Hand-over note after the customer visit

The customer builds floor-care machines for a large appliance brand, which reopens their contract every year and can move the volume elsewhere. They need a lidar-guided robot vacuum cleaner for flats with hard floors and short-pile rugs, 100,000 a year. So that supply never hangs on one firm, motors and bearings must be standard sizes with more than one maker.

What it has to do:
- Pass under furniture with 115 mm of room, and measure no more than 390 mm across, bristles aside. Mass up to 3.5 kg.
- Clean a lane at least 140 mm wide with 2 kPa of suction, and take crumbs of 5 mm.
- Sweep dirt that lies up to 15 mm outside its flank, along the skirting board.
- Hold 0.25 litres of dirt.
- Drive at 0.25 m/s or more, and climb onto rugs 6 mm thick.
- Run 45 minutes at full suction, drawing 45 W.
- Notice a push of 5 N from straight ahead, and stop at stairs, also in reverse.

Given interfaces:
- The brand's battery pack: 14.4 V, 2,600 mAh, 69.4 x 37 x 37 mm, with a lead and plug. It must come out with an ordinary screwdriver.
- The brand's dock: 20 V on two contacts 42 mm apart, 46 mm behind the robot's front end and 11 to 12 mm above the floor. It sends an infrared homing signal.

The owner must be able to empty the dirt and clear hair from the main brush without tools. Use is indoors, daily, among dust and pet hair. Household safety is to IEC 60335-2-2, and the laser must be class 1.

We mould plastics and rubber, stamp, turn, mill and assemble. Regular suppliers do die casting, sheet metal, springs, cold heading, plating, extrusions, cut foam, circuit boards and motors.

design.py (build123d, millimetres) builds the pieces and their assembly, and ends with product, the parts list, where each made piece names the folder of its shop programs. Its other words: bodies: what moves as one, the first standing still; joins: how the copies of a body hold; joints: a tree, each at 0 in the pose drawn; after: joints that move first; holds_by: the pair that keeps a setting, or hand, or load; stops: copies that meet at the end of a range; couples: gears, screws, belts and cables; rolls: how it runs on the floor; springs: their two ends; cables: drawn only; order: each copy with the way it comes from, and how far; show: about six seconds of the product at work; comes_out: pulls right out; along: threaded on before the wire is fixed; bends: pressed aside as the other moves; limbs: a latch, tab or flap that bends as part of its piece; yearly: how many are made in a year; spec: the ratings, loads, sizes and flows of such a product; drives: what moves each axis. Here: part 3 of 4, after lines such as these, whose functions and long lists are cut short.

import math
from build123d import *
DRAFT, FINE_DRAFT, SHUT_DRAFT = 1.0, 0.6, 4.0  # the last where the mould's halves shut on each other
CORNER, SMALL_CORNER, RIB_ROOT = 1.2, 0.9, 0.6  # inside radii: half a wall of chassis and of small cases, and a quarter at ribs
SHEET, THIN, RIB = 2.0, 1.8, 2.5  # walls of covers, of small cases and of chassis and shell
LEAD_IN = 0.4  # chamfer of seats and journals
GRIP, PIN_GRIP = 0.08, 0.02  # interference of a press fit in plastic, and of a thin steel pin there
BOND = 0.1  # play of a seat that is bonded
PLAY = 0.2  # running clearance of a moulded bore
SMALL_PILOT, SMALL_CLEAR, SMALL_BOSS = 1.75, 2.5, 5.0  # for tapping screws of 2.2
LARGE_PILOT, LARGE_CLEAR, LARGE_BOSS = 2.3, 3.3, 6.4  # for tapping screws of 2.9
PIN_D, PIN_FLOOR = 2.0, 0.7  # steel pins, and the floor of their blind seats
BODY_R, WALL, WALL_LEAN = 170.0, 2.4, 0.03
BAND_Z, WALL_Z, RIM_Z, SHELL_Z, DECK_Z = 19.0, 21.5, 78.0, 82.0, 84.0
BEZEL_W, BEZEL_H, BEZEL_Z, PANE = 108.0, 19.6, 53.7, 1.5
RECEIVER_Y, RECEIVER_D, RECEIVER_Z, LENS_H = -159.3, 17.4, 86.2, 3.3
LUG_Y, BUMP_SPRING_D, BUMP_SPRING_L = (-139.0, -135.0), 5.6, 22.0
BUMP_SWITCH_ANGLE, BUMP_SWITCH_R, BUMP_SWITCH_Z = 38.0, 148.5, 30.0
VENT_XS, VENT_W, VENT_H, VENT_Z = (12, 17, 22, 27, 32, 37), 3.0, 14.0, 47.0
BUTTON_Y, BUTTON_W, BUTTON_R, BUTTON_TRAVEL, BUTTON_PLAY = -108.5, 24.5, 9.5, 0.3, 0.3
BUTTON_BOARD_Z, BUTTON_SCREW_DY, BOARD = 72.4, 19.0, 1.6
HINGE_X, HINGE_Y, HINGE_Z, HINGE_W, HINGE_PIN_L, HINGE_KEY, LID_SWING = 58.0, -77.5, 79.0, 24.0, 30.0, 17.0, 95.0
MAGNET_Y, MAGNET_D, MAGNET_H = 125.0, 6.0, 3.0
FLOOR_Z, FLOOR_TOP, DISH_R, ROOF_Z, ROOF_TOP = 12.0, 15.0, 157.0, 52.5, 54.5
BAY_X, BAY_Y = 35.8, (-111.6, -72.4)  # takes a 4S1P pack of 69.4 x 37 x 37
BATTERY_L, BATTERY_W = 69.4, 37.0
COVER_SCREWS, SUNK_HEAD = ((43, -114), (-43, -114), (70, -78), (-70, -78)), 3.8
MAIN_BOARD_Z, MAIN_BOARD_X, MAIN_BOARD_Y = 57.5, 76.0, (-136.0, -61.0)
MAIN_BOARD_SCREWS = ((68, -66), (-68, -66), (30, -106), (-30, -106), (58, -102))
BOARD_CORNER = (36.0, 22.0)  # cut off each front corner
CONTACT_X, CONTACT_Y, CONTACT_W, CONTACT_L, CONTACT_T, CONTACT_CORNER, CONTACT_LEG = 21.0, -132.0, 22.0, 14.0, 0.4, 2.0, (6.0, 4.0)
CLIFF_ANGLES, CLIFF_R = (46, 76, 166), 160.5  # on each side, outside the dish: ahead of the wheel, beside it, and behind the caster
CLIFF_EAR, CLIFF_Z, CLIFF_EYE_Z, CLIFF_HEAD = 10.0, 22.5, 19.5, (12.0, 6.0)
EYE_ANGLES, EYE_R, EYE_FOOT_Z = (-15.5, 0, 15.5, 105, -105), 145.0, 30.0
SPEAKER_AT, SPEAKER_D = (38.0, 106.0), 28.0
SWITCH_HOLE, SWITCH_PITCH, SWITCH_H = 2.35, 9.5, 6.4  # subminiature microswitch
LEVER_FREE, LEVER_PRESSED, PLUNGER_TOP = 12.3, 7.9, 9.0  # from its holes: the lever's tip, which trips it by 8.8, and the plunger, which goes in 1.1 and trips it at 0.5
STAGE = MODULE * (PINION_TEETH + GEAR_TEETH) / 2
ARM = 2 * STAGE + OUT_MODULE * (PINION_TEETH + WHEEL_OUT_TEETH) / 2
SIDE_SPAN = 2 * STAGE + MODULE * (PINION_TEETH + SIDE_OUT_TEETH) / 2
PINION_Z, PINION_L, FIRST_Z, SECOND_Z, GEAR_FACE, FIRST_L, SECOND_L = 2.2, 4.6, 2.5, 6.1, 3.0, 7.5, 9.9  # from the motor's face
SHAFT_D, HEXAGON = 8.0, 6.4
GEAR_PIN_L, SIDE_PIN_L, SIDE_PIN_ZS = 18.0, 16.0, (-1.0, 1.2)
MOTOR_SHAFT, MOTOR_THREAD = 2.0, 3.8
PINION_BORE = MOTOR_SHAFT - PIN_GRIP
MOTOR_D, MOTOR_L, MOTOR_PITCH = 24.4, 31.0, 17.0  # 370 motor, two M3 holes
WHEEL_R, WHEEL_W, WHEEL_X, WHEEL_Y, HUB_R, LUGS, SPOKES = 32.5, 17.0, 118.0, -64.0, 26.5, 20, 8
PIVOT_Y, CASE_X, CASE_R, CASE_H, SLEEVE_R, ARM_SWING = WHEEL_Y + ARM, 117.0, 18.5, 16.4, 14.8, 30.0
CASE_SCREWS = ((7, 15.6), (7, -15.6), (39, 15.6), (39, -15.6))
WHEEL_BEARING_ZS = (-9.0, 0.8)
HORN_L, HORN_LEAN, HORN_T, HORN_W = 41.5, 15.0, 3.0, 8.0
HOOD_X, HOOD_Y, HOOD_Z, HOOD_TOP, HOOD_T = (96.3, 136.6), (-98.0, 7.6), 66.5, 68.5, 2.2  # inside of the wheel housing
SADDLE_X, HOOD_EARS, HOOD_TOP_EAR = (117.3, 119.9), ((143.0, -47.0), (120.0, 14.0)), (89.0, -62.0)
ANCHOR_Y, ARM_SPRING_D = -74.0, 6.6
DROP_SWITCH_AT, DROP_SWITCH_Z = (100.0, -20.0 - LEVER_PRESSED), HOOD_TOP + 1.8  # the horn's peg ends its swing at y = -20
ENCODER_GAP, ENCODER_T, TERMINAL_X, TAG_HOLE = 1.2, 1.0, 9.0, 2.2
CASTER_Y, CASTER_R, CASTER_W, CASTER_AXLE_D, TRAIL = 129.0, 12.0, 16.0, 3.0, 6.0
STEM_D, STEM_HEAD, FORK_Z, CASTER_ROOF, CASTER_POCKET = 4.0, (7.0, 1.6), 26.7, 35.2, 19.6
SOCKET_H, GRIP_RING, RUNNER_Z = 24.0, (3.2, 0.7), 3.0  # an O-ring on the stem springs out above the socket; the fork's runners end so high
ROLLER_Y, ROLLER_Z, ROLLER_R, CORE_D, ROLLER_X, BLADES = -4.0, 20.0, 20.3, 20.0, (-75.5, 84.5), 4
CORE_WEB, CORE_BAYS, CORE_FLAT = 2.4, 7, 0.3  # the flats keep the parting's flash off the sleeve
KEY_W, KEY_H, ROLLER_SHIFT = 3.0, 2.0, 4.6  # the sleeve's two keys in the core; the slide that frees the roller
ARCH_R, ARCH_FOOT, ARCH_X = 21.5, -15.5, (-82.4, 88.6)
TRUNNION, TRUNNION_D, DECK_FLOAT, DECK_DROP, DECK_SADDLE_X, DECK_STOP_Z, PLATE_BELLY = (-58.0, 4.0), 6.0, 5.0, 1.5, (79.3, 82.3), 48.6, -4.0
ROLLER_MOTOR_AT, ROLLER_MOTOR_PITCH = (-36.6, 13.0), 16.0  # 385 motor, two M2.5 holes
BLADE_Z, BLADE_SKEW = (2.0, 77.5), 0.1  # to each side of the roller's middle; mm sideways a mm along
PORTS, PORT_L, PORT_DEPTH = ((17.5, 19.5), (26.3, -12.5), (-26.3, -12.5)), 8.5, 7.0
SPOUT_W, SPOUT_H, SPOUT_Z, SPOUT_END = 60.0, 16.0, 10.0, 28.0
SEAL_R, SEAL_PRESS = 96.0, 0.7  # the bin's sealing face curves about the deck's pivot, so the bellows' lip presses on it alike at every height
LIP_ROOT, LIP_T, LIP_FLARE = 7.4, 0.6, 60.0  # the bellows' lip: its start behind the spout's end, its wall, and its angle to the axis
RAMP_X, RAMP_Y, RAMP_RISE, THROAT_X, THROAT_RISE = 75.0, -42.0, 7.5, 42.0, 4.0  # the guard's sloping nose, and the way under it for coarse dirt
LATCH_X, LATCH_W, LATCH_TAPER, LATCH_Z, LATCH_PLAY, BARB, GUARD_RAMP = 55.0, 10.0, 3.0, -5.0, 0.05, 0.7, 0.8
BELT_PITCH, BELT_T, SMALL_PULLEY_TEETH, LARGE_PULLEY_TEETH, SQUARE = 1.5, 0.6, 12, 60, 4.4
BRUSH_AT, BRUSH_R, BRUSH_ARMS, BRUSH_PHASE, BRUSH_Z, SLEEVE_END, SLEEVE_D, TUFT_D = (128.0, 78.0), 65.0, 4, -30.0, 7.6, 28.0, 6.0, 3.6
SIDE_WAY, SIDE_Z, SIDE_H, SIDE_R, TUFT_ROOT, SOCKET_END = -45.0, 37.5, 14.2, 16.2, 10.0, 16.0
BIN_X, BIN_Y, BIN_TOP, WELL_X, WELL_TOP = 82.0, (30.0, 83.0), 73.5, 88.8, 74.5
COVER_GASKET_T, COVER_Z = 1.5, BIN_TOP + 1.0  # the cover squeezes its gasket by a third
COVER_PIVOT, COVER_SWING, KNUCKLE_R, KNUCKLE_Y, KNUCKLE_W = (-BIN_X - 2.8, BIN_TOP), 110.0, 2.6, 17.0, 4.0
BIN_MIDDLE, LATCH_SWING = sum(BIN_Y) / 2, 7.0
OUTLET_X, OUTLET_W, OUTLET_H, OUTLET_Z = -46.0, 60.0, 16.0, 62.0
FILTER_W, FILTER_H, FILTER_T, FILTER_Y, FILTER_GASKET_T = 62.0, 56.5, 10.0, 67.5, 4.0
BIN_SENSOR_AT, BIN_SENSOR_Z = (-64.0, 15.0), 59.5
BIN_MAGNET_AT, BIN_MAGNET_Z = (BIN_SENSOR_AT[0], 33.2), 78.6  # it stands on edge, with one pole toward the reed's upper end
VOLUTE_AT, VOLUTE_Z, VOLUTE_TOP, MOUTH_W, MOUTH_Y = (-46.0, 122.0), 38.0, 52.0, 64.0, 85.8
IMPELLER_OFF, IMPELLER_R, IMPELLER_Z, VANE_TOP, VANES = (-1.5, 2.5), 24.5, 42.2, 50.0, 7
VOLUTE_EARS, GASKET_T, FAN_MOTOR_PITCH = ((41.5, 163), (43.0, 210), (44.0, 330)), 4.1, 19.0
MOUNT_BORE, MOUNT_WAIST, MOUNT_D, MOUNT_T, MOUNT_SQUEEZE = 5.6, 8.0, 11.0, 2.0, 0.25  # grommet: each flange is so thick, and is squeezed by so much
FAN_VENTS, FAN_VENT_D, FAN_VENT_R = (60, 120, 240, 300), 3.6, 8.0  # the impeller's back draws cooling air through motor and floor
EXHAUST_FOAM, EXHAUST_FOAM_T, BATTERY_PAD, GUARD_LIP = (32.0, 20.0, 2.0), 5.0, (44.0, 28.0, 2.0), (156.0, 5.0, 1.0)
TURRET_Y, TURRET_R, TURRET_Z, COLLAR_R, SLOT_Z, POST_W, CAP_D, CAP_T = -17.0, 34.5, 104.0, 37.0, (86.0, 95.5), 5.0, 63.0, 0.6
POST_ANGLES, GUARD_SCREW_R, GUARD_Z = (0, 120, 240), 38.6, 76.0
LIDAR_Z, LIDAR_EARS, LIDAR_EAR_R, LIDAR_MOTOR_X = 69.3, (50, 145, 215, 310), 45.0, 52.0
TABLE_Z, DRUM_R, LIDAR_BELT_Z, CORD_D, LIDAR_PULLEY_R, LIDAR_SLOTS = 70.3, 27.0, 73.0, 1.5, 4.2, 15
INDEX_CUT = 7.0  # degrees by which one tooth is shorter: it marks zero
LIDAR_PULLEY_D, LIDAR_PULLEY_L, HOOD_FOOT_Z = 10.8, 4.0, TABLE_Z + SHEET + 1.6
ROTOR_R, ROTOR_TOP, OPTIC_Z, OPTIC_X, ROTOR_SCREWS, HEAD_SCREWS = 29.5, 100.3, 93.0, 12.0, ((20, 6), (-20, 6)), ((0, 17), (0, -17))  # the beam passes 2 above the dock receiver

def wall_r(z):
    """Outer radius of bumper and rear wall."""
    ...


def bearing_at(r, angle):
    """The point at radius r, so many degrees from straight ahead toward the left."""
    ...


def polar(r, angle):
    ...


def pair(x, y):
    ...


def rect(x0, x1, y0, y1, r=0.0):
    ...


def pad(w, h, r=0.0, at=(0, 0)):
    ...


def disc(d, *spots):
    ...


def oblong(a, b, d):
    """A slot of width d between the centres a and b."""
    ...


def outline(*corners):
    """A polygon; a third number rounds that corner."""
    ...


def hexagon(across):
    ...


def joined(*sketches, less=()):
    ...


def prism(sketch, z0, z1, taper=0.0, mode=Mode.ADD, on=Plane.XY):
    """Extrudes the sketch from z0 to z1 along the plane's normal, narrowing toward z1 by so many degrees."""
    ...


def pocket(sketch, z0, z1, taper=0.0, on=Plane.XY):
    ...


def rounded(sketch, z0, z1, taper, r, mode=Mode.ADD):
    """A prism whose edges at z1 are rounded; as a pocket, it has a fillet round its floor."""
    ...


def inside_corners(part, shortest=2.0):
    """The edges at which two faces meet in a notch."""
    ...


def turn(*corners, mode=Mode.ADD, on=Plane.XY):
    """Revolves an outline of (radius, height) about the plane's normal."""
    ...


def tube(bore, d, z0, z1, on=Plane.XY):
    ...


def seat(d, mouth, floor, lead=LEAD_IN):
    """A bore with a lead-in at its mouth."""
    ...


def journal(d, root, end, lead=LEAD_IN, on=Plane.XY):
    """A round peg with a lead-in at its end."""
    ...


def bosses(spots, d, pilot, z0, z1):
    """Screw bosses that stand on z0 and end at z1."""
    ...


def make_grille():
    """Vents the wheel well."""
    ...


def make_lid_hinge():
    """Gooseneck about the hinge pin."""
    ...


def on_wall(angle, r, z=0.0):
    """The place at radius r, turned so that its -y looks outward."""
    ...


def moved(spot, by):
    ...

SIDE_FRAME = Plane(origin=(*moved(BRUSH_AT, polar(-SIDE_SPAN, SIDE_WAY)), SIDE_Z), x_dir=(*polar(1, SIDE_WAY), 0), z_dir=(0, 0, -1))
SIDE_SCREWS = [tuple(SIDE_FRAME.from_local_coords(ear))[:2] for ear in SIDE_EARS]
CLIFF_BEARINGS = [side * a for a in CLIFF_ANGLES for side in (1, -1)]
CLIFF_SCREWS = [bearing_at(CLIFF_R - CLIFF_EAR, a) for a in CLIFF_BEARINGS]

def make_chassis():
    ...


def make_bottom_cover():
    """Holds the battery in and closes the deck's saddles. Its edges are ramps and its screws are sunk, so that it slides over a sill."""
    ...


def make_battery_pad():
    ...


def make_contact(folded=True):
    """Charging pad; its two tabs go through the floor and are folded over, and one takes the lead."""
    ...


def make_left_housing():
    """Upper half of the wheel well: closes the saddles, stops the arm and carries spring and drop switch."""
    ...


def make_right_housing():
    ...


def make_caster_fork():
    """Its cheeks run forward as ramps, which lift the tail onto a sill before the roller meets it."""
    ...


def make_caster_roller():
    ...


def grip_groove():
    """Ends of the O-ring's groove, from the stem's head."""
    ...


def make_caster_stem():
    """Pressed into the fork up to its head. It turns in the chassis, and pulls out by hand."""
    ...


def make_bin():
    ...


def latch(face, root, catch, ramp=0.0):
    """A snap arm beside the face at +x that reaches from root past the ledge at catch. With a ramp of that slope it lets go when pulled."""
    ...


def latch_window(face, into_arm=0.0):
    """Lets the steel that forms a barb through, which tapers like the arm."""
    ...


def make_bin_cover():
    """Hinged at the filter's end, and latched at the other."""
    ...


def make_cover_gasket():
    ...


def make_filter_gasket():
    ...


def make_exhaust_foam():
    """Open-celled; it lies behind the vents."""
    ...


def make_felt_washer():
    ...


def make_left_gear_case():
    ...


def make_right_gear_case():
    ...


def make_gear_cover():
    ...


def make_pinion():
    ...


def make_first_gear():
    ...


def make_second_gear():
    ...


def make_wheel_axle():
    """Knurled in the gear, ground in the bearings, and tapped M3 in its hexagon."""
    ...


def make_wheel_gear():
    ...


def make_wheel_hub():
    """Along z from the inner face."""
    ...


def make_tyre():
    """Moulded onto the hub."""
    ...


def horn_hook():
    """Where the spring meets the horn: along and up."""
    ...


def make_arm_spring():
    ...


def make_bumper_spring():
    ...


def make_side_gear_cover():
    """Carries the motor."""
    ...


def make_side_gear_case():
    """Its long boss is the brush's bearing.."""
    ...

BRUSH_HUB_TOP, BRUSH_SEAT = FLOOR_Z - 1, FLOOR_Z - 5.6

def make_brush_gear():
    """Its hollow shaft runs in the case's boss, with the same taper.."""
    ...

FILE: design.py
def make_brush_hub():
    """Its underside is a shallow cone, which slides up a rug's edge."""
    with BuildPart() as p:
        turn((4, BRUSH_Z - 4.6), (10.3, BRUSH_Z - 3.2), (10.5, BRUSH_Z), (10.2, BRUSH_HUB_TOP), (8.4, BRUSH_HUB_TOP), (8.2, BRUSH_Z - 1), (5.4, BRUSH_Z - 1),
             (5.3, BRUSH_HUB_TOP), (0, BRUSH_HUB_TOP), (0, BRUSH_SEAT - 1.6), (3.6, BRUSH_SEAT - 1.6))
        with PolarLocations(0, BRUSH_ARMS):
            prism(disc(SLEEVE_D, (0, BRUSH_Z)), 8.8, SOCKET_END, on=Plane.YZ)
            pocket(disc(TUFT_D - GRIP, (0, BRUSH_Z)), TUFT_ROOT, SOCKET_END, on=Plane.YZ)
        pocket(hexagon(HEXAGON + 0.15).rotate(Axis.Z, SIDE_WAY - BRUSH_PHASE), BRUSH_HUB_TOP, BRUSH_SEAT, FINE_DRAFT)
        pocket(disc(SMALL_CLEAR), 0, BRUSH_HUB_TOP)
    return p.part


def make_brush_arm():
    """Rubber tube round a tuft; it folds back with the bristles at a cable or a floor strip."""
    with BuildPart() as p:
        tube(TUFT_D - BOND, SLEEVE_D, 0, SLEEVE_END - SOCKET_END)
    return p.part


# ======================================================================== brush deck, about the roller's axis

def arch(r):
    """Section of the roller's chamber: along and up."""
    x, z = polar(r, 2)
    foot = x + (z - ARCH_FOOT) * math.tan(math.radians(2))
    with BuildSketch() as s:
        with BuildLine():
            ThreePointArc((x, z), (0, r), (-x, z))
            Polyline((-x, z), (-foot, ARCH_FOOT), (foot, ARCH_FOOT), (x, z))
        make_face()
    return s.sketch


def spout(grow):
    return pad(SPOUT_W + 2 * grow, SPOUT_H + 2 * grow, 3 + grow, (0, SPOUT_Z))


ALONG_Y = Plane.XZ.rotated((0, 0, 180))
LATCH_FACE = ARCH_R + 3.8
LATCHES = [Pos(x, 0) * Rot(0, 0, way) for x in (LATCH_X, -LATCH_X) for way in (90, -90)]


def throat(high, low, wider=0.0):
    """The way in for coarse dirt, across and up: so high over the arch's foot."""
    top = ARCH_FOOT + high
    return outline((-THROAT_X - wider - (top - low) / 2, low), (-THROAT_X - wider, top), (THROAT_X + wider, top), (THROAT_X + wider + (top - low) / 2, low))


def make_brush_housing():
    with BuildPart() as p:
        prism(arch(ARCH_R + SHEET), *ARCH_X, on=Plane.YZ)
        prism(spout(SHEET + 0.3), 0, SPOUT_END, FINE_DRAFT, on=ALONG_Y)
        fillet(inside_corners(p.part, 0), SMALL_CORNER)
        for y, z in PORTS:  # screw ports for the end plates
            side, foot = math.copysign(1, y), max(z - 8, ARCH_FOOT)
            port = outline((y + side * 2.8, foot), (y + side * 2.6, z + 2.6, 2.4), (y - side * 4, z + 2.6), (y - side * 4, foot))
            for end, way in zip(ARCH_X, (1, -1)):
                with BuildPart(mode=Mode.PRIVATE) as boss:
                    prism(port, end, end + way * PORT_L, on=Plane.YZ)
                    prism(pad(2 * PORT_L, 80, at=(end, 0)), foot, z + 3, DRAFT, Mode.INTERSECT)
                add(boss.part)
                pocket(disc(SMALL_PILOT, (y, z)), end, end + way * PORT_DEPTH, on=Plane.YZ)
        with Locations(*LATCHES):
            prism(rect(ARCH_R + 1, LATCH_FACE + 0.1, -LATCH_W / 2 - 1, LATCH_W / 2 + 1), ARCH_FOOT, LATCH_Z, FINE_DRAFT)
            prism(outline((ARCH_R + 1.2, LATCH_Z), (LATCH_FACE - 0.05, LATCH_Z), (LATCH_FACE - 1.05, LATCH_Z + GUARD_RAMP), (ARCH_R + 1.2, LATCH_Z + GUARD_RAMP)), -LATCH_W / 2, LATCH_W / 2, on=Plane.XZ)  # the barb lies flat on this slope
        pocket(arch(ARCH_R), *ARCH_X, on=Plane.YZ)
        pocket(spout(0.15), SPOUT_END, 0, FINE_DRAFT, ALONG_Y)
        pocket(throat(THROAT_RISE + 0.1, ARCH_FOOT - 1, 2.3), 0, ARCH_R + 5, on=Plane.XZ)
    return p.part

def plate_outline():
    front = TRUNNION[0] - 5
    return joined(outline((29.6, ARCH_FOOT, 2), (29.6, -8, 3), (21.5, 25.5, 4), (-22, 25.5), (-44, 28, 8), (front, 10, 5), (front, PLATE_BELLY, 4), (-38, PLATE_BELLY), (-29.6, ARCH_FOOT, 2)),
                  less=[disc(SMALL_CLEAR, *PORTS)])


def roller_motor_screws():
    way = math.degrees(math.atan2(ROLLER_MOTOR_AT[1], ROLLER_MOTOR_AT[0]))
    return [moved(ROLLER_MOTOR_AT, polar(ROLLER_MOTOR_PITCH / 2, way + side)) for side in (90, -90)]


def make_motor_plate():
    """x and y lie along and up; z points from the belt toward the roller."""
    with BuildPart() as p:
        prism(plate_outline(), 0, SHEET)
        prism(disc(22.6), SHEET, 6.1, DRAFT)  # seat of the 6800 bearing
        prism(joined(disc(34.4), less=[disc(31.2), rect(-20, 20, -20, -11)]), SHEET, 8.5, DRAFT)  # labyrinth round the roller's flange
        with Locations(TRUNNION):
            journal(TRUNNION_D, SHEET, SHEET + 5)
        seat(19 + BOND, 0, 5)
        pocket(joined(disc(16), disc(2.4, TRUNNION)), 0, 10, FINE_DRAFT)
        pocket(joined(disc(10.2, ROLLER_MOTOR_AT), disc(2.7, *roller_motor_screws())), 0, SHEET)
    return p.part


def make_end_plate():
    """z points from the roller outward. With the guard off, the roller slides through its opening, off the square, and drops out."""
    collar = DECK_SADDLE_X[1] + 0.1 - ARCH_X[1]
    with BuildPart() as p:
        prism(joined(plate_outline(), less=[arch(ARCH_R + PLAY)]), 0, SHEET)
        prism(disc(TRUNNION_D + 2.6, TRUNNION), 0, collar, DRAFT)
        with Locations(TRUNNION):
            journal(TRUNNION_D, collar, collar - 5)
        pocket(disc(2.8, TRUNNION), SHEET, collar - 5, FINE_DRAFT)
    return p.part


def belt_outline(large, small, centre):
    """Two circles, about the origin and about centre, with their common tangents."""
    span, way = math.hypot(*centre), math.degrees(math.atan2(centre[1], centre[0]))
    spread = math.degrees(math.acos((large - small) / span))
    a, b = polar(large, way + spread), polar(large, way - spread)
    c, d = moved(centre, polar(small, way - spread)), moved(centre, polar(small, way + spread))
    with BuildSketch() as s:
        with BuildLine():
            ThreePointArc(a, polar(-large, way), b)
            Line(b, c)
            ThreePointArc(c, moved(centre, polar(small, way)), d)
            Line(d, a)
        make_face()
    return s.sketch


def make_belt_cover():
    with BuildPart() as p:
        prism(pad(200, 200), 0, -THIN)
        rounded(belt_outline(17.2, 13, ROLLER_MOTOR_AT), 0, -8.1, DRAFT, SMALL_CORNER + 1.5)
        fillet(inside_corners(p.part), SMALL_CORNER)
        prism(joined(plate_outline(), belt_outline(17.3, 13.1, ROLLER_MOTOR_AT)), 0, -10, mode=Mode.INTERSECT)
        rounded(belt_outline(15.7, 11.5, ROLLER_MOTOR_AT), 0, -6.7, DRAFT, SMALL_CORNER, Mode.SUBTRACT)
    return p.part


def pulley_r(count):
    return BELT_PITCH * count / math.tau - 0.2


def pulley_teeth(count):
    return joined(disc(2 * pulley_r(count)), less=[disc(0.9, *[polar(pulley_r(count) - 0.1, 360 * k / count) for k in range(count)])])


def make_roller_pulley():
    """1.5 mm pitch; z as on the motor plate."""
    with BuildPart() as p:
        prism(pulley_teeth(LARGE_PULLEY_TEETH), -6.2, -1.2)
        prism(disc(2 * pulley_r(LARGE_PULLEY_TEETH) + 2), -1.2, -0.3)
        pocket(joined(disc(23.4), less=[disc(10)]), -6.2, -2.4, DRAFT)
        prism(disc(14.4), -0.3, 0, 73)
        journal(10 + GRIP, 0, 6.3)
        with Locations(Rot(0, 0, 45)):
            pocket(pad(SQUARE + 0.4, SQUARE + 0.4), 6.3, -6.2, FINE_DRAFT)
    return p.part


def make_roller_core():
    """Ribbed beam along x, with a square at the driven end and a journal at the other."""
    start, end, r = ROLLER_X[0], ROLLER_X[1] - 3.5, CORE_D / 2
    pitch = (end - start) / CORE_BAYS
    with BuildPart() as half:
        prism(rect(start - 1, end, CORE_FLAT - r, r - CORE_FLAT), 0, r + 1, FINE_DRAFT)
        prism(disc(CORE_D), start - 3, end + 1, mode=Mode.INTERSECT, on=Plane.YZ)
    with BuildPart() as flange:
        prism(pad(2.4, 40, at=(start - 1.2, 0)), 0, 16, FINE_DRAFT)
        prism(disc(30), start - 3, end, mode=Mode.INTERSECT, on=Plane.YZ)
    with BuildPart() as p:
        add([half.part, flange.part])
        with Locations(*[(start + k * pitch, side * (r + CORE_WEB / 2)) for k in range(CORE_BAYS) for side in (1, -1)]):
            rounded(rect(0.1, pitch - SHEET, -r - 0.1, r + 0.1, CORNER), r + 1, CORE_WEB / 2, FINE_DRAFT, SMALL_CORNER, Mode.SUBTRACT)
        pocket(rect(start, end, -(KEY_W + PLAY) / 2, (KEY_W + PLAY) / 2), r - KEY_H, r)
        mirror(about=Plane.XY)
        corner = SQUARE / math.sqrt(2)
        prism(outline((corner, 0), (0, corner), (-corner, 0), (0, -corner)), start - 1, ARCH_X[0], on=Plane.YZ)
        prism(disc(5.2), end - 1, ARCH_X[1] - 6, on=Plane.YZ)
        journal(4 + GRIP, ARCH_X[1] - 6, ARCH_X[1] - 2, 0.3, Plane.YZ)
    return p.part


def sleeve_bore():
    return joined(disc(CORE_D - GRIP), less=[pad(KEY_W, 2 * KEY_H - PLAY, at=(0, side * CORE_D / 2)) for side in (1, -1)])


def make_roller_sleeve():
    """Rubber blades in a chevron, which leads the dirt to the middle; along z from there."""
    half, r, (start, end) = (ROLLER_X[1] - ROLLER_X[0]) / 2, CORE_D / 2, BLADE_Z
    with BuildPart() as blade:
        section = outline((r - 2, -1.5), (ROLLER_R + 1, -0.6), (ROLLER_R + 1, 0.6), (r - 2, 1.5))
        add(Solid.extrude(Pos(0, BLADE_SKEW * (start - half / 2), start) * section.face(), Vector(0, BLADE_SKEW, 1) * (end - start)))
        prism(disc(2 * ROLLER_R), 0, half, mode=Mode.INTERSECT, on=Plane.XY.rotated((0, 0, 180)))
    with BuildPart() as p:
        prism(disc(CORE_D + 4), -half, half)
        with PolarLocations(0, BLADES, 45):
            add([blade.part, blade.part.mirror(Plane.XY)])
        pocket(sleeve_bore(), -half, half)
    return p.part


def make_roller_cap():
    """Holds the 684 bearing; it sits in the arch and stands on the guard. z points to the end plate."""
    with BuildPart() as p:
        prism(arch(ARCH_R - 0.2), -THIN, 0)
        prism(disc(12.4), -THIN, -6, DRAFT)
        seat(9 - GRIP, -6, -2)
        pocket(disc(7), -2, -1.2)
    return p.part


def guard_underside():
    with BuildPart() as p:
        prism(throat(THROAT_RISE - SHEET, ARCH_FOOT - SHEET - 1), -RAMP_Y, 15, on=Plane.XZ)
    return p.part


def make_brush_guard():
    """The deck rides on its two skids, and its nose lifts it over rug edges. It holds the roller in, and pulls off by hand."""
    low, middle, sole = ARCH_FOOT - SHEET, sum(ROLLER_X) / 2, 0.05 - ROLLER_Z
    with BuildPart() as nose:
        prism(outline((-27.5, low), (RAMP_Y, low + RAMP_RISE), (RAMP_Y + 0.1, ARCH_FOOT + RAMP_RISE), (-27.5, ARCH_FOOT)), -RAMP_X, RAMP_X, on=Plane.YZ)
        prism(throat(THROAT_RISE, ARCH_FOOT - 1, 1.2), 36, ARCH_R - 1, on=Plane.XZ)
        pocket(outline((-27.5, low), (RAMP_Y, low + RAMP_RISE), (RAMP_Y, low)), -RAMP_X, RAMP_X, on=Plane.YZ)
    with BuildPart() as p:
        prism(rect(ARCH_X[0], ARCH_X[1] + SHEET, -28.5, 28.5, 3), ARCH_FOOT, low, 10 * DRAFT)
        for x in (ARCH_X[0] + 2, ARCH_X[1] - 3):
            prism(outline((-26, low), (-12, sole), (6, sole), (20, low)), x, x + SHEET, on=Plane.YZ)
        prism(rect(ARCH_X[1] + 0.1, ARCH_X[1] + SHEET - 0.1, -12, 12), ARCH_FOOT, ARCH_FOOT + 3, DRAFT)  # behind the roller's cap
        pegs = [(x, y) for x in (ARCH_X[0] + PORT_L + 1.2, ARCH_X[1] - PORT_L - 1.2) for y, _ in PORTS[1:]]  # between the housing's screw ports
        prism(joined(*[pad(SHEET, 3, at=at) for at in pegs]), ARCH_FOOT, ARCH_FOOT + 3, DRAFT)
        pocket(joined(rect(ROLLER_X[0] - 1, middle - 1, -16, 14, 2), rect(middle + 1, ROLLER_X[1] - 1, -16, 14, 2)), low, ARCH_FOOT)
        add(nose.part)
        add(guard_underside(), mode=Mode.SUBTRACT)
        with Locations(*LATCHES):
            latch(LATCH_FACE, ARCH_FOOT, LATCH_Z, GUARD_RAMP)
            pocket(latch_window(LATCH_FACE), low, ARCH_FOOT)
    return p.part


def make_guard_lip():
    with BuildPart() as p:
        prism(pad(*GUARD_LIP), 0, 2)
    return p.part


def lip_reach():
    """All that the bellows' lip lies within, seen along the robot's x."""
    return disc(2 * (SEAL_R + SEAL_PRESS), (SPOUT_Z - TRUNNION[1], TRUNNION[0] - SPOUT_END))


def make_bellows():
    """Stretched over the spout. Its thin lip lies so lightly on the bin that the deck's weight slides it, and the suction draws it on. About the spout's axis, z from the spout's end."""
    bore, rise = 0.4, 3.5
    spread, wall = rise * math.tan(math.radians(LIP_FLARE)), LIP_T / math.cos(math.radians(LIP_FLARE))
    root = Plane((0, 0, LIP_ROOT), (1, 0, 0), (0, TRUNNION[1] - SPOUT_Z, SPOUT_END + LIP_ROOT - TRUNNION[0]))  # faces away from the deck's pivot

    def ring(grow):
        return pad(SPOUT_W + 2 * grow, SPOUT_H + 2 * grow, 3 + grow)

    with BuildPart() as p:
        prism(ring(bore + wall + spread), rise, 0, LIP_FLARE, on=root)
        prism(pad(SPOUT_W + 12.8, SPOUT_H + 10.4, 9), 0, rise, mode=Mode.INTERSECT, on=root)  # blunts the lip's edge
        prism(ring(bore + wall), -LIP_ROOT, 0, on=root)
        prism(ring(3.4), -3.2, 1.2)
        pocket(ring(SHEET - 0.3), -3.2, 0)
        pocket(ring(bore), -LIP_ROOT - 1, 0, on=root)
        pocket(ring(bore + spread), rise, 0, LIP_FLARE, root)
        prism(lip_reach(), -SPOUT_W, SPOUT_W, mode=Mode.INTERSECT, on=Plane.YZ)
    return p.part


# ======================================================================== lidar, about its axis

BARRIER_X, COIL_LEAD = -42.0, (0.0, -6.5)


def lidar_motor_screws():
    return [(LIDAR_MOTOR_X, side * 8) for side in (1, -1)]


def make_lidar_base():
    under, low = LIDAR_Z - SHEET, LIDAR_Z - 7
    ears, feet = [bearing_at(LIDAR_EAR_R, a) for a in LIDAR_EARS], [bearing_at(GUARD_SCREW_R, a) for a in POST_ANGLES]
    with BuildPart() as p:
        prism(joined(disc(2 * COLLAR_R), oblong((0, 0), (LIDAR_MOTOR_X, 0), 28), oblong((0, 0), (BARRIER_X - 4, 0), 18), *[oblong((0, 0), spot, 8) for spot in ears + feet]), under, LIDAR_Z)
        turn((0, low - 3.8), (20.4, low - 3.8), (20.6, under), (0, under))
        fillet(inside_corners(p.part, 100), SMALL_CORNER)
        seat(37 + BOND, LIDAR_Z, low)  # of the 6805 bearing
        rounded(disc(33.4), low, low - 2, 3 * DRAFT, SMALL_CORNER, Mode.SUBTRACT)
        prism(disc(7.2), low - 2, LIDAR_Z, DRAFT)  # centres the sending coil
        pocket(disc(3.8), low - 4, LIDAR_Z, FINE_DRAFT)  # the data beam passes on the axis
        pocket(disc(3, COIL_LEAD), low - 4, low - 2)
        pocket(joined(disc(LARGE_CLEAR, *ears), disc(SMALL_CLEAR, *feet), disc(SMALL_PILOT, (BARRIER_X - 2, 0)), disc(6.4, (LIDAR_MOTOR_X, 0)), disc(2.2, *lidar_motor_screws()), rect(BARRIER_X + 3, -28, -3.2, 3.2)), under, LIDAR_Z)
        bosses([(BARRIER_X - 2, 0)], SMALL_BOSS, SMALL_PILOT, under, under - 3.5)
    return p.part


def make_lidar_table():
    top, flange = TABLE_Z + SHEET, TABLE_Z + 1.2
    with BuildPart() as p:
        turn((10.5, LIDAR_Z - 7), (12.5 - LEAD_IN, LIDAR_Z - 7), (12.5 - BOND / 2, LIDAR_Z - 7 + LEAD_IN), (12.5 - BOND / 2, LIDAR_Z), (14.2, LIDAR_Z), (14.3, TABLE_Z, RIB_ROOT), (33, TABLE_Z), (33, flange), (DRUM_R, flange, RIB_ROOT), (DRUM_R, flange + 3),
             (DRUM_R - THIN, flange + 3), (DRUM_R - THIN, top, SMALL_CORNER), (3, top), (3, TABLE_Z), (10.4, TABLE_Z))
        slot = rect(29.4, 34, -2.5, 2.5)
        with PolarLocations(0, LIDAR_SLOTS, 180):  # encoder
            pocket(slot, TABLE_Z, flange)
        pocket(slot.rotate(Axis.Z, 180 + INDEX_CUT), TABLE_Z, flange)
        bosses(HEAD_SCREWS, SMALL_BOSS, SMALL_PILOT, top, top + 6)
        prism(disc(7.6, *ROTOR_SCREWS), top, HOOD_FOOT_Z, DRAFT)
        pocket(disc(4.8, *ROTOR_SCREWS), TABLE_Z, top - 0.4)
        pocket(disc(SMALL_CLEAR, *ROTOR_SCREWS), TABLE_Z, top + 2)
    return p.part


def hood_bore():
    """Upper and lower end of the hood's inner wall: radius and height."""
    return (ROTOR_R - 2.1, ROTOR_TOP - 1.6), (ROTOR_R - 1.6, TABLE_Z + 4.4)


def make_lidar_hood():
    upper, lower = hood_bore()
    with BuildPart() as p:
        turn((ROTOR_R, lower[1]), (ROTOR_R - 0.5, ROTOR_TOP, 2.5), (0, ROTOR_TOP), (0, upper[1]), (*upper, 1), lower)
        with Locations(*ROTOR_SCREWS):
            prism(disc(7.4), upper[1], HOOD_FOOT_Z + 4.4, DRAFT)
            prism(disc(SMALL_BOSS), HOOD_FOOT_Z + 4.4, HOOD_FOOT_Z, DRAFT)
            pocket(disc(4.8), ROTOR_TOP, HOOD_FOOT_Z + 6, DRAFT)
            pocket(disc(SMALL_PILOT), HOOD_FOOT_Z, HOOD_FOOT_Z + 6)
        pocket(optic_ports(), ROTOR_R + 1, 15, on=Plane.XZ)
    return p.part


def optic_ports():
    return joined(disc(6, (OPTIC_X, OPTIC_Z)), disc(8, (-OPTIC_X, OPTIC_Z)))


def make_lidar_pulley():
    """About the middle of its groove."""
    groove, rim, half = CORD_D / 2 + 0.05, LIDAR_PULLEY_D / 2, LIDAR_PULLEY_L / 2
    with BuildPart() as p:
        turn((0, -half), (rim, -half), (rim, -groove), (LIDAR_PULLEY_R, -groove), (LIDAR_PULLEY_R, groove), (rim, groove), (rim, half), (0, half))
        seat(PINION_BORE, half, -half, 0.1)
    return p.part


# ======================================================================== circuit boards

def main_board_outline():
    x, (front, rear) = MAIN_BOARD_X, MAIN_BOARD_Y
    across, along = BOARD_CORNER
    return [(x, rear), (-x, rear), (-x, front + along), (across - x, front), (x - across, front), (x, front + along)]


def make_main_board():
    with BuildPart() as p:
        prism(joined(outline(*main_board_outline()), less=[disc(2.7, *MAIN_BOARD_SCREWS)]), 0, BOARD)
    return p.part


BUTTON_BOARD = (66.0, 46.0)


def make_button_board():
    with BuildPart() as p:
        prism(joined(pad(*BUTTON_BOARD), less=[disc(2.7, (0, BUTTON_SCREW_DY), (0, -BUTTON_SCREW_DY))]), 0, BOARD)
    return p.part


ENCODER_PLUG = 16.0
ENCODER_BOARD = ((-12, -8), (-8, -11), (8, -11), (12, -8), (12, 8), (7, ENCODER_PLUG), (-7, ENCODER_PLUG), (-12, 8))


def make_encoder_board():
    with BuildPart() as p:
        prism(joined(outline(*ENCODER_BOARD), less=[disc(4), disc(TAG_HOLE, *pair(TERMINAL_X, 0))]), 0, ENCODER_T)
    return p.part


# ======================================================================== bought parts

def pan_screw(d, length, head_d, head_h, tip, point):
    with BuildPart() as p:
        turn((0, -length), (tip / 2, -length), (d / 2, point - length), (d / 2, 0), (head_d / 2, 0), (head_d / 2, head_h / 2), (head_d / 3, head_h), (0, head_h))
        pocket(joined(pad(d, d / 4), pad(d / 4, d)), head_h, head_h / 3)
    return p.part


def make_tapping_screw(d, length):
    return pan_screw(d, length, *{2.2: (4.2, 1.83), 2.9: (5.5, 2.41)}[d], d / 5, 0.8 * d)


def make_machine_screw(d, length):
    return pan_screw(d, length, *{2: (4.0, 1.6), 2.5: (5.0, 2.1), 3: (5.6, 2.4)}[d], 0.76 * d, 0.12 * d)


def make_sunk_screw(d, length):
    """ISO 7050; its origin is the middle of the head's top."""
    with BuildPart() as p:
        turn((0, -length), (d / 10, -length), (d / 2, 0.8 * d - length), (d / 2, (d - SUNK_HEAD) / 2 - 0.2), (SUNK_HEAD / 2, -0.2), (SUNK_HEAD / 2, 0), (0, 0))
        pocket(joined(pad(d, d / 4), pad(d / 4, d)), 0, -0.8)
    return p.part


def make_collar_screw(d, length):
    with BuildPart() as p:
        add(make_tapping_screw(d, length))
        prism(disc(MOUNT_WAIST + 1), 0, 0.8)
    return p.part


def make_blower_mount():
    """Grommet; the volute's ear lies in its groove, from z = 0."""
    bore, waist, r = MOUNT_BORE / 2, MOUNT_WAIST / 2, MOUNT_D / 2
    with BuildPart() as p:
        turn((bore, -MOUNT_T), (r, -MOUNT_T, 0.8), (r, 0), (waist, 0), (waist, SHEET), (r, SHEET), (r, SHEET + MOUNT_T, 0.8), (bore, SHEET + MOUNT_T))
    return p.part


def make_grip_ring():
    bore, cord = GRIP_RING
    with BuildPart() as p:
        Torus((bore + cord) / 2, cord / 2)
    return p.part


def make_dowel(d, length):
    with BuildPart() as p:
        prism(disc(d), 0, length)
        chamfer(p.edges().filter_by(GeomType.CIRCLE), d / 10)
    return p.part


def make_ring(bore, d, width):
    with BuildPart() as p:
        tube(bore, d, 0, width)
    return p.part


BEARINGS = {"688": (8, 10.6, 16, 5), "6800": (10, 12.9, 19, 5), "6805": (25, 28.8, 37, 7), "684": (4, 5.6, 9, 4)}


def make_bearing(name):
    """Inner and outer ring."""
    bore, step, outside, width = BEARINGS[name]
    return make_ring(bore, step, width), make_ring(step + 0.1, outside, width)


def make_magnet():
    with BuildPart() as p:
        prism(disc(MAGNET_D), 0, MAGNET_H)
        chamfer(p.edges().filter_by(GeomType.CIRCLE), 0.15)
    return p.part


MOTORS = {  # can, length, shaft, front boss, screw, screw pitch
    "370": (MOTOR_D, MOTOR_L, MOTOR_SHAFT, (6.4, 1.5), 3, MOTOR_PITCH),
    "385": (27.7, 38.0, 2.3, (10.0, 1.9), 2.5, ROLLER_MOTOR_PITCH),
    "300": (24.4, 12.3, MOTOR_SHAFT, (6.2, 1.5), 2, 16.0),
    "fan": (28.0, 16.0, 3.0, (8.0, 1.9), 2, FAN_MOTOR_PITCH),
}


def make_motor(name):
    """The can: its face is on z = 0 and the shaft points to +z."""
    d, length, shaft, boss, screw, pitch = MOTORS[name]
    with BuildPart() as p:
        turn((shaft / 2 + 0.05, boss[1]), (boss[0] / 2, boss[1]), (boss[0] / 2, 0), (d / 2, 0, 0.8), (d / 2, -length), (shaft / 2 + 0.05, -length))
        pocket(disc(screw, (0, pitch / 2), (0, -pitch / 2)), 0, -MOTOR_THREAD)
        if name == "fan":  # air passes between the coils
            pocket(disc(FAN_VENT_D, *[polar(FAN_VENT_R, a + 90) for a in FAN_VENTS]), 0, -length)
        if name in ("370", "385"):
            with Locations(*pair(TERMINAL_X, 0)):
                prism(pad(1.6, 3.4), -length, -length - ENCODER_GAP)
                prism(pad(0.5, 2), -length - ENCODER_GAP, -length - ENCODER_GAP - 2)
    return p.part


def make_motor_shaft(name, front, rear=0.0):
    with BuildPart() as p:
        prism(disc(MOTORS[name][2]), -MOTORS[name][1] - rear, front)
    return p.part


def motor_threads(name):
    screw, pitch = MOTORS[name][4:]
    return [{"male": False, "d": screw, "pitch": {2: 0.4, 2.5: 0.45, 3: 0.5}[screw], "from": [0, y, 0], "to": [0, y, -MOTOR_THREAD]} for y in (pitch / 2, -pitch / 2)]


def make_motor_pulley():
    with BuildPart() as p:
        prism(pulley_teeth(SMALL_PULLEY_TEETH), -5.6, -0.4)
        prism(disc(7.6), -6.2, -5.6)
        pocket(disc(2.28), -6.2, 0)
    return p.part


def make_roller_belt():
    large, small = pulley_r(LARGE_PULLEY_TEETH), pulley_r(SMALL_PULLEY_TEETH)
    with BuildPart() as p:
        prism(joined(belt_outline(large + BELT_T, small + BELT_T, ROLLER_MOTOR_AT), less=[belt_outline(large, small, ROLLER_MOTOR_AT)]), -5.4, -1.4)
    return p.part


def make_lidar_belt():
    path = belt_outline(DRUM_R + CORD_D / 2, LIDAR_PULLEY_R + CORD_D / 2, (LIDAR_MOTOR_X, 0)).wire()
    with BuildPart() as p:
        sweep(Plane(path @ 0, z_dir=path % 0) * disc(CORD_D), path)
    return p.part


def make_battery():
    with BuildPart() as p:
        prism(pad(BATTERY_W, BATTERY_W, 9.2, (0, BATTERY_W / 2)), -BATTERY_L / 2, BATTERY_L / 2, on=Plane.YZ)
    return p.part


def make_bin_sensor():
    """Reed switch on a bracket; it stands upright in the head, toward +y."""
    with BuildPart() as p:
        prism(joined(rect(-4, 4, -3.5, 10.5, 1), less=[disc(SMALL_CLEAR)]), 0, 2)
        prism(rect(-4, 4, 6, 10.5, 1), 2, 18.5)
    return p.part


def make_microswitch():
    """Lies on z = 0 with its lever toward -y."""
    with BuildPart() as p:
        prism(joined(rect(-9.9, 9.9, -7.3, 2.9, 0.6), less=[disc(SWITCH_HOLE, *pair(SWITCH_PITCH / 2, 0))]), 0, SWITCH_H)
        prism(rect(-3.6, -1.6, -PLUNGER_TOP, -7.3), 1.8, SWITCH_H - 1.8)
        pocket(rect(-8.3, -8, -7.3, -1), 1.4, SWITCH_H - 1.4)  # holds the lever's root
        with GridLocations(8, 0, 3, 1):
            prism(rect(-0.25, 0.25, 2.9, 6), 2.2, SWITCH_H - 2.2)
    return p.part


def make_switch_lever():
    with BuildPart() as p:
        prism(outline((-8.3, -1), (-8.3, -8.3), (9, -LEVER_FREE), (9, 0.3 - LEVER_FREE), (-8, -8), (-8, -1)), 1.4, SWITCH_H - 1.4)
    return p.part


def make_tact_switch():
    with BuildPart() as p:
        prism(pad(6, 6, 0.4), 0, 3.5)
        pocket(disc(3.6), 3.5, 2.2 - BUTTON_TRAVEL)
    return p.part


def make_tact_plunger():
    with BuildPart() as p:
        prism(disc(3.5), 2.2, 4.5)
    return p.part


def make_rocker():
    with BuildPart() as p:
        prism(pad(21, 15), 0, 2)
        prism(outline((-8.3, 2), (8.3, 2), (8.3, 5.1), (0, 3.1), (-8.3, 3.1)), -5, 5, on=Plane.XZ)
        prism(pad(19, 12.7), 0, -11)
        prism(outline((10.05, -SHEET), (9.4, -5), (-9.4, -5), (-10.05, -SHEET)), -3, 3, on=Plane.XZ)
        with Locations(*pair(3.5, 0)):
            prism(pad(0.8, 4.8), -11, -17.1)
    return p.part


def make_cliff_sensor():
    """It looks down; its ear lies toward +y."""
    with BuildPart() as p:
        prism(pad(*CLIFF_HEAD, 0.5), CLIFF_EYE_Z, CLIFF_Z + 5)
        prism(joined(oblong((0, 2), (0, CLIFF_EAR), 6.4), less=[disc(SMALL_CLEAR, (0, CLIFF_EAR))]), CLIFF_Z, CLIFF_Z + 2)
        pocket(disc(3.4, *pair(3, 0)), CLIFF_EYE_Z, CLIFF_EYE_Z + 1.2)
    return p.part


def make_wall_sensor():
    """Infrared pair on a bracket; it looks toward -y."""
    eye = BEZEL_Z - EYE_FOOT_Z
    with BuildPart() as p:
        prism(joined(rect(-4, 4, -8, 3.5, 1), less=[disc(SMALL_CLEAR)]), 0, 2)
        prism(rect(-4, 4, -8, -5.5), 2, eye - 5)
        prism(rect(-7, 7, -10.5, -4.5, 1), eye - 5, eye + 5)
        prism(disc(4.6, *pair(3.4, eye)), 10.5, 11.6, 15, on=Plane.XZ)
    return p.part


def make_dock_receiver():
    with BuildPart() as p:
        turn((0, RIM_Z + 2), (3.5, RIM_Z + 2), (3.5, RECEIVER_Z + 0.4), (1, RECEIVER_Z + 1.8), (0, RECEIVER_Z + 1.8))
    return p.part


def make_speaker():
    r = SPEAKER_D / 2
    with BuildPart() as p:
        turn((r - 2, 0), (r, 0), (r, 3), (7.5, 4), (7.5, 6.5), (0, 6.5), (0, 1.8), (5, 1.8))
    return p.part


def make_filter():
    with BuildPart() as p:
        prism(pad(FILTER_W, FILTER_T, 0.5), 0, FILTER_H)
        for side, count in ((1, 11), (-1, 10)):
            with GridLocations(4.6, 0, count, 1):
                pocket(outline((-1.9, side * FILTER_T / 2), (1.9, side * FILTER_T / 2), (0, side * (1.2 - FILTER_T / 2))), 3, FILTER_H - 3)
    return p.part


def make_tuft():
    """A bundle of nylon bristles along x, bent down to the floor; about the brush's axis."""
    root, neck = (SLEEVE_END - 8, 0), TUFT_D / 2 - 0.4
    strands = ((-14, 0, 0.4), (-7.5, -2.5, 1.1), (-5.6, -1, 1.1), (-3.7, -2, 1.1), (-1.8, -0.5, 1.1), (0, -1.5, 1.1), (1.8, -0.5, 1.1), (3.7, -1, 1.1), (5.6, -2.5, 1.1), (7.5, -1.5, 1.1), (13, -1, 0.4))
    fan = joined(rect(SLEEVE_END, SLEEVE_END + 6, -neck, neck), *[oblong(root, moved(root, polar(BRUSH_R - root[0] + more, way)), width) for way, more, width in strands])
    with BuildSketch() as side:
        with BuildLine():
            ThreePointArc((SLEEVE_END, BRUSH_Z + neck), (SLEEVE_END + 19, 4.6), (BRUSH_R + 2, 3.4))
            ThreePointArc((SLEEVE_END, BRUSH_Z - neck), (SLEEVE_END + 19, 1.3), (BRUSH_R + 2, -0.4))
            Line((SLEEVE_END, BRUSH_Z + neck), (SLEEVE_END, BRUSH_Z - neck))
            Line((BRUSH_R + 2, 3.4), (BRUSH_R + 2, -0.4))
        make_face()
    with BuildPart() as p:
        prism(fan, 0, FLOOR_Z)
        prism(side.sketch, -20, 20, mode=Mode.INTERSECT, on=Plane.XZ)
        prism(disc(TUFT_D, (0, BRUSH_Z)), TUFT_ROOT, SLEEVE_END + 0.5, on=Plane.YZ)
    return p.part


def make_laser_head():
    low = TABLE_Z + SHEET + 6
    with BuildPart() as p:
        prism(joined(pad(31, 42, 4), less=[disc(SMALL_CLEAR, *HEAD_SCREWS)]), low, low + BOARD)
        prism(rect(-16, 16, -11, 2, 1), low + BOARD, OPTIC_Z + 4.5)
        prism(joined(disc(5, (OPTIC_X, OPTIC_Z)), disc(7, (-OPTIC_X, OPTIC_Z))), 11, 21.5, on=Plane.XZ)
    return p.part


def make_light_barrier():
    with BuildPart() as p:
        prism(outline((-38.6, LIDAR_Z - 2), (-29.9, LIDAR_Z - 2), (-29.9, TABLE_Z - 0.6), (-34, TABLE_Z - 0.6), (-34, TABLE_Z + 1.8), (-29.9, TABLE_Z + 1.8),
                      (-29.9, TABLE_Z + 4), (-38.6, TABLE_Z + 4)), -2, 2, on=Plane.XZ)
        prism(joined(rect(BARRIER_X - 5, -38.6, -2.8, 2.8), less=[disc(SMALL_CLEAR, (BARRIER_X - 2, 0))]), LIDAR_Z, LIDAR_Z + 1.5)
    return p.part


# ======================================================================== places

SIDES = (1, -1)
UPSIDE_DOWN = Rot(180, 0, 0)
ARMS = [Plane((s * CASE_X, PIVOT_Y, WHEEL_R), (0, -1, 0), (-s, 0, 0)).location for s in SIDES]
WHEELS = [Plane((s * WHEEL_X, WHEEL_Y, WHEEL_R), (0, -1, 0), (s, 0, 0)).location for s in SIDES]
ENCODERS = [Plane((s * (CASE_X + MOTOR_L + ENCODER_GAP), PIVOT_Y, WHEEL_R), (0, s, 0), (s, 0, 0)).location for s in SIDES]
SIDE = SIDE_FRAME.location
GEARBOXES = [*ARMS, SIDE]
BRUSH = Pos(*BRUSH_AT) * Rot(0, 0, BRUSH_PHASE)
DECK, LIDAR, VOLUTE, CASTER = Pos(0, ROLLER_Y, ROLLER_Z), Pos(0, TURRET_Y), Pos(*VOLUTE_AT), Pos(0, CASTER_Y)
FAN = VOLUTE * Pos(*IMPELLER_OFF)
CLIFFS = [on_wall(a, CLIFF_R) for a in CLIFF_BEARINGS]
TURNED_OVER = Pos(0, 0, SWITCH_H) * Rot(0, 180, 0)
BUMP_SWITCHES = [on_wall(BUMP_SWITCH_ANGLE, BUMP_SWITCH_R, BUMP_SWITCH_Z) * TURNED_OVER, on_wall(-BUMP_SWITCH_ANGLE, BUMP_SWITCH_R, BUMP_SWITCH_Z)]
DROP_SWITCHES = [Pos(*spot, DROP_SWITCH_Z) * Rot(0, 0, 180) * over for spot, over in zip(pair(*DROP_SWITCH_AT), (TURNED_OVER, Pos()))]
SWITCH_SCREWS = [*[on_wall(s * BUMP_SWITCH_ANGLE, BUMP_SWITCH_R, BUMP_SWITCH_Z + SWITCH_H) * Pos(s * SWITCH_PITCH / 2, 0) for s in SIDES],
                 *[Pos(x, y, DROP_SWITCH_Z + SWITCH_H) for x, y in pair(*moved(DROP_SWITCH_AT, (SWITCH_PITCH / 2, 0)))]]
FILTER = Pos(OUTLET_X, FILTER_Y + FILTER_T, FLOOR_TOP + THIN) * Rot(-FINE_DRAFT, 0, 0)
BIN_SENSOR = Pos(*BIN_SENSOR_AT, BIN_SENSOR_Z)
VENT_ANGLE = math.degrees(math.asin((VENT_XS[0] + VENT_XS[-1]) / 2 / (wall_r(VENT_Z) - WALL)))


def across(x, y=ROLLER_Y, z=ROLLER_Z):
    """A place whose z runs along the robot's x."""
    return Plane((x, y, z), (0, 1, 0), (1, 0, 0)).location


def lengthwise(x, y, z):
    """A place whose z runs rearward."""
    return Pos(x, y, z) * Rot(-90, 0, 0)


def from_above(spots, z):
    return [Pos(x, y, z) for x, y in spots]


def from_below(spots, z):
    return [Pos(x, y, z) * UPSIDE_DOWN for x, y in spots]

BELT_SIDE = across(ARCH_X[0] - SHEET)
ROLLER_MOTOR = BELT_SIDE * Pos(*ROLLER_MOTOR_AT, SHEET) * Rot(0, 0, math.degrees(math.atan2(*ROLLER_MOTOR_AT[::-1]))) * UPSIDE_DOWN
LIDAR_MOTOR = LIDAR * Pos(LIDAR_MOTOR_X, 0, LIDAR_Z - SHEET)
FAN_MOTOR = FAN * Pos(0, 0, VOLUTE_Z) * Rot(0, 0, 90)
MOTOR_SCREWS = [(0, MOTOR_PITCH / 2), (0, -MOTOR_PITCH / 2)]
SPRING_X, SPRING_Z = CASE_X - HORN_T / 2, horn_hook()[1]
BUMP_SPRING_Z = BAND_Z + 0.1 + BUMP_SPRING_D / 2

if __name__ == "__main__":
    small_screw, small_long_screw = make_tapping_screw(2.2, 6.5), make_tapping_screw(2.2, 9.5)
    large_screw, large_long_screw = make_tapping_screw(2.9, 9.5), make_tapping_screw(2.9, 13)
    m2, m25, m3 = make_machine_screw(2, 4), make_machine_screw(2.5, 5), make_machine_screw(3, 5)
    pin_8, pin_16, pin_18, hinge_pin = (make_dowel(PIN_D, length) for length in (8, SIDE_PIN_L, GEAR_PIN_L, HINGE_PIN_L))
    wheel_bearing, pulley_bearing, roller_bearing, lidar_bearing = (make_bearing(name) for name in ("688", "6800", "684", "6805"))
    can, wheel_shaft, first_gear, second_gear, wheel_gear = make_motor("370"), make_motor_shaft("370", 7.2, 7.0), make_first_gear(), make_second_gear(), make_wheel_gear()
    pinion, gear_cover, hub, tyre, encoder_board, encoder_magnet = make_pinion(), make_gear_cover(), make_wheel_hub(), make_tyre(), make_encoder_board(), make_ring(PINION_BORE, 14, 2.5)
    switch, lever, magnet, hinge, grille = make_microswitch(), make_switch_lever(), make_magnet(), make_lid_hinge(), make_grille()
    cliff_sensor, wall_sensor, contact, mount, tuft = make_cliff_sensor(), make_wall_sensor(), make_contact(), make_blower_mount(), make_tuft()
    arm_spring, bumper_spring, axle, m3_long = make_arm_spring(), make_bumper_spring(), make_wheel_axle(), make_machine_screw(3, 8)
    switch_screw, sunk_screw, collar_screw = make_tapping_screw(2.2, 13), make_sunk_screw(2.2, 6.5), make_collar_screw(2.9, 9.5)
    exhaust_foam, brush_arm = make_exhaust_foam(), make_brush_arm()

    assembly = Compound(children=[
        Location() * make_chassis(),  # Chassis-1
        Location() * make_bottom_cover(),  # Bottom cover-1
        *[at * sunk_screw for at in from_below(COVER_SCREWS, FLOOR_Z - SHEET)],  # Bottom screw
        Pos(0, sum(BAY_Y) / 2, FLOOR_Z + 2) * make_battery(),  # Battery-1
        Pos(0, sum(BAY_Y) / 2, ROOF_Z - 2) * make_battery_pad(),  # Battery pad-1
        *[at * contact for at in from_above(pair(CONTACT_X, CONTACT_Y), FLOOR_Z)],  # Charging contact
        *[at * cliff_sensor for at in CLIFFS],  # Cliff sensor
        *[at * small_screw for at in from_above(CLIFF_SCREWS, CLIFF_Z + 2)],  # Cliff screw
        *[on_wall(a, EYE_R, EYE_FOOT_Z) * wall_sensor for a in EYE_ANGLES],  # Obstacle sensor
        *[on_wall(a, EYE_R, EYE_FOOT_Z + 2) * small_screw for a in EYE_ANGLES],  # Sensor screw
        *[at * switch for at in BUMP_SWITCHES + DROP_SWITCHES],  # Microswitch
        *[at * lever for at in BUMP_SWITCHES + DROP_SWITCHES],  # Microswitch lever
        *[at * switch_screw for at in SWITCH_SCREWS],  # Switch screw
        BIN_SENSOR * make_bin_sensor(),  # Bin sensor-1
        BIN_SENSOR * Pos(0, 0, 2) * small_screw,  # Sensor screw-6
        Pos(*SPEAKER_AT, FLOOR_TOP) * make_speaker(),  # Speaker-1
        Pos(0, 0, MAIN_BOARD_Z) * make_main_board(),  # Main board-1
        *[at * small_screw for at in from_above(MAIN_BOARD_SCREWS, MAIN_BOARD_Z + BOARD)],  # Board screw

        ARMS[0] * make_left_gear_case(),  # Left gear case-1
        ARMS[1] * make_right_gear_case(),  # Right gear case-1
        *[arm * gear_cover for arm in ARMS],  # Gear cover
        *[arm * at * small_screw for arm in ARMS for at in from_above(CASE_SCREWS, CASE_H + THIN)],  # Gear case screw
        *[arm * can for arm in ARMS],  # Wheel motor
        *[arm * wheel_shaft for arm in ARMS],  # Wheel motor shaft
        *[box * at * m3 for box in GEARBOXES for at in from_above(MOTOR_SCREWS, THIN)],  # Motor screw
        *[box * Pos(0, 0, PINION_Z) * pinion for box in GEARBOXES],  # Pinion
        *[box * Pos(STAGE, 0, FIRST_Z) * first_gear for box in GEARBOXES],  # First gear
        SIDE * Pos(2 * STAGE, 0, SECOND_Z) * first_gear,  # First gear-4
        *[arm * Pos(2 * STAGE, 0, SECOND_Z) * second_gear for arm in ARMS],  # Second gear
        *[arm * Pos(ARM, 0) * wheel_gear for arm in ARMS],  # Wheel gear
        *[arm * Pos(ARM, 0) * axle for arm in ARMS],  # Wheel axle
        *[arm * Pos(k * STAGE, 0, PIN_FLOOR) * pin_18 for arm in ARMS for k in (1, 2)],  # Gear pin
        *[arm * Pos(ARM, 0, z) * wheel_bearing[0] for arm in ARMS for z in WHEEL_BEARING_ZS],  # Wheel bearing inner
        *[arm * Pos(ARM, 0, z) * wheel_bearing[1] for arm in ARMS for z in WHEEL_BEARING_ZS],  # Wheel bearing outer
        *[at * hub for at in WHEELS],  # Wheel hub
        *[at * tyre for at in WHEELS],  # Tyre
        *[at * Pos(0, 0, WHEEL_W - SHEET) * m3_long for at in WHEELS],  # Wheel screw
        *[at * encoder_board for at in ENCODERS],  # Encoder board
        *[at * Pos(0, 0, ENCODER_T + 2.1) * encoder_magnet for at in ENCODERS],  # Encoder magnet
        Location() * make_left_housing(),  # Left wheel housing-1
        Location() * make_right_housing(),  # Right wheel housing-1
        *[at * large_screw for at in from_above([spot for ear in HOOD_EARS for spot in pair(*ear)], WHEEL_R + HOOD_T) + from_above(pair(*HOOD_TOP_EAR), HOOD_TOP)],  # Housing screw
        *[lengthwise(s * SPRING_X, ANCHOR_Y, SPRING_Z) * arm_spring for s in SIDES],  # Arm spring

        CASTER * make_caster_fork(),  # Caster fork-1
        CASTER * Pos(0, 0, FORK_Z) * make_caster_stem(),  # Caster stem-1
        CASTER * Pos(0, 0, FORK_Z + sum(grip_groove()) / 2) * make_grip_ring(),  # Grip ring-1
        across(0, CASTER_Y + TRAIL, CASTER_R) * make_caster_roller(),  # Caster roller-1
        across(-11, CASTER_Y + TRAIL, CASTER_R) * make_dowel(CASTER_AXLE_D, 22),  # Caster axle-1

        SIDE * make_side_gear_case(),  # Side gear case-1
        SIDE * make_side_gear_cover(),  # Side gear cover-1
        SIDE * can,  # Brush motor-1
        SIDE * make_motor_shaft("370", 7.2),  # Brush motor shaft-1
        *[SIDE * Pos(k * STAGE, 0, z) * pin_16 for k, z in enumerate(SIDE_PIN_ZS, 1)],  # Side gear pin
        SIDE * Pos(SIDE_SPAN, 0) * make_brush_gear(),  # Brush gear-1
        *[at * large_long_screw for at in from_above(SIDE_SCREWS, SIDE_Z)],  # Side gearbox screw
        BRUSH * Pos(0, 0, BRUSH_HUB_TOP) * make_felt_washer(),  # Felt washer-1
        BRUSH * make_brush_hub(),  # Brush hub-1
        *[BRUSH * Rot(0, 0, 360 * k / BRUSH_ARMS) * tuft for k in range(BRUSH_ARMS)],  # Tuft
        *[BRUSH * Rot(0, 0, 360 * k / BRUSH_ARMS) * across(SOCKET_END, 0, BRUSH_Z) * brush_arm for k in range(BRUSH_ARMS)],  # Brush arm
        BRUSH * Pos(0, 0, BRUSH_SEAT - 1.6) * UPSIDE_DOWN * small_screw,  # Brush screw-1

        DECK * make_brush_housing(),  # Brush housing-1
        BELT_SIDE * make_motor_plate(),  # Motor plate-1
        BELT_SIDE * make_belt_cover(),  # Belt cover-1
        *[BELT_SIDE * at * small_long_screw for at in from_below(PORTS, -THIN)],  # Belt cover screw
        across(ARCH_X[1]) * make_end_plate(),  # End plate-1
        *[across(ARCH_X[1]) * at * small_screw for at in from_above(PORTS, SHEET)],  # End plate screw
        ROLLER_MOTOR * make_motor("385"),  # Roller motor-1
        ROLLER_MOTOR * make_motor_shaft("385", 8.2),  # Roller motor shaft-1
        *[BELT_SIDE * at * m25 for at in from_below(roller_motor_screws(), 0)],  # Roller motor screw
        BELT_SIDE * Pos(*ROLLER_MOTOR_AT) * make_motor_pulley(),  # Motor pulley-1
        BELT_SIDE * make_roller_pulley(),  # Roller pulley-1
        BELT_SIDE * make_roller_belt(),  # Roller belt-1
        BELT_SIDE * pulley_bearing[0],  # Pulley bearing inner-1
        BELT_SIDE * pulley_bearing[1],  # Pulley bearing outer-1
        DECK * make_roller_core(),  # Roller core-1
        across(sum(ROLLER_X) / 2) * make_roller_sleeve(),  # Roller sleeve-1
        across(ARCH_X[1] - 6) * roller_bearing[0],  # Roller bearing inner-1
        across(ARCH_X[1] - 6) * roller_bearing[1],  # Roller bearing outer-1
        across(ARCH_X[1]) * make_roller_cap(),  # Roller cap-1
        DECK * make_brush_guard(),  # Brush guard-1
        DECK * Pos(sum(ROLLER_X) / 2, 18, ARCH_FOOT - SHEET - 2) * make_guard_lip(),  # Guard lip-1
        DECK * lengthwise(0, SPOUT_END, SPOUT_Z) * make_bellows(),  # Bellows-1

        Location() * make_bin(),  # Bin-1
        FILTER * Pos(0, -FILTER_T / 2) * make_filter(),  # Filter-1
        FILTER * lengthwise(0, 0, FILTER_H / 2) * make_filter_gasket(),  # Filter gasket-1
        Location() * make_bin_cover(),  # Bin cover-1
        Pos(0, BIN_MIDDLE, COVER_Z - COVER_GASKET_T) * make_cover_gasket(),  # Cover gasket-1
        *[lengthwise(COVER_PIVOT[0], BIN_MIDDLE + s * KNUCKLE_Y - KNUCKLE_W, BIN_TOP) * pin_8 for s in SIDES],  # Cover pin
        lengthwise(*moved(BIN_MAGNET_AT, (0, -(MAGNET_H + BOND) / 2)), BIN_MAGNET_Z) * magnet,  # Bin magnet-1
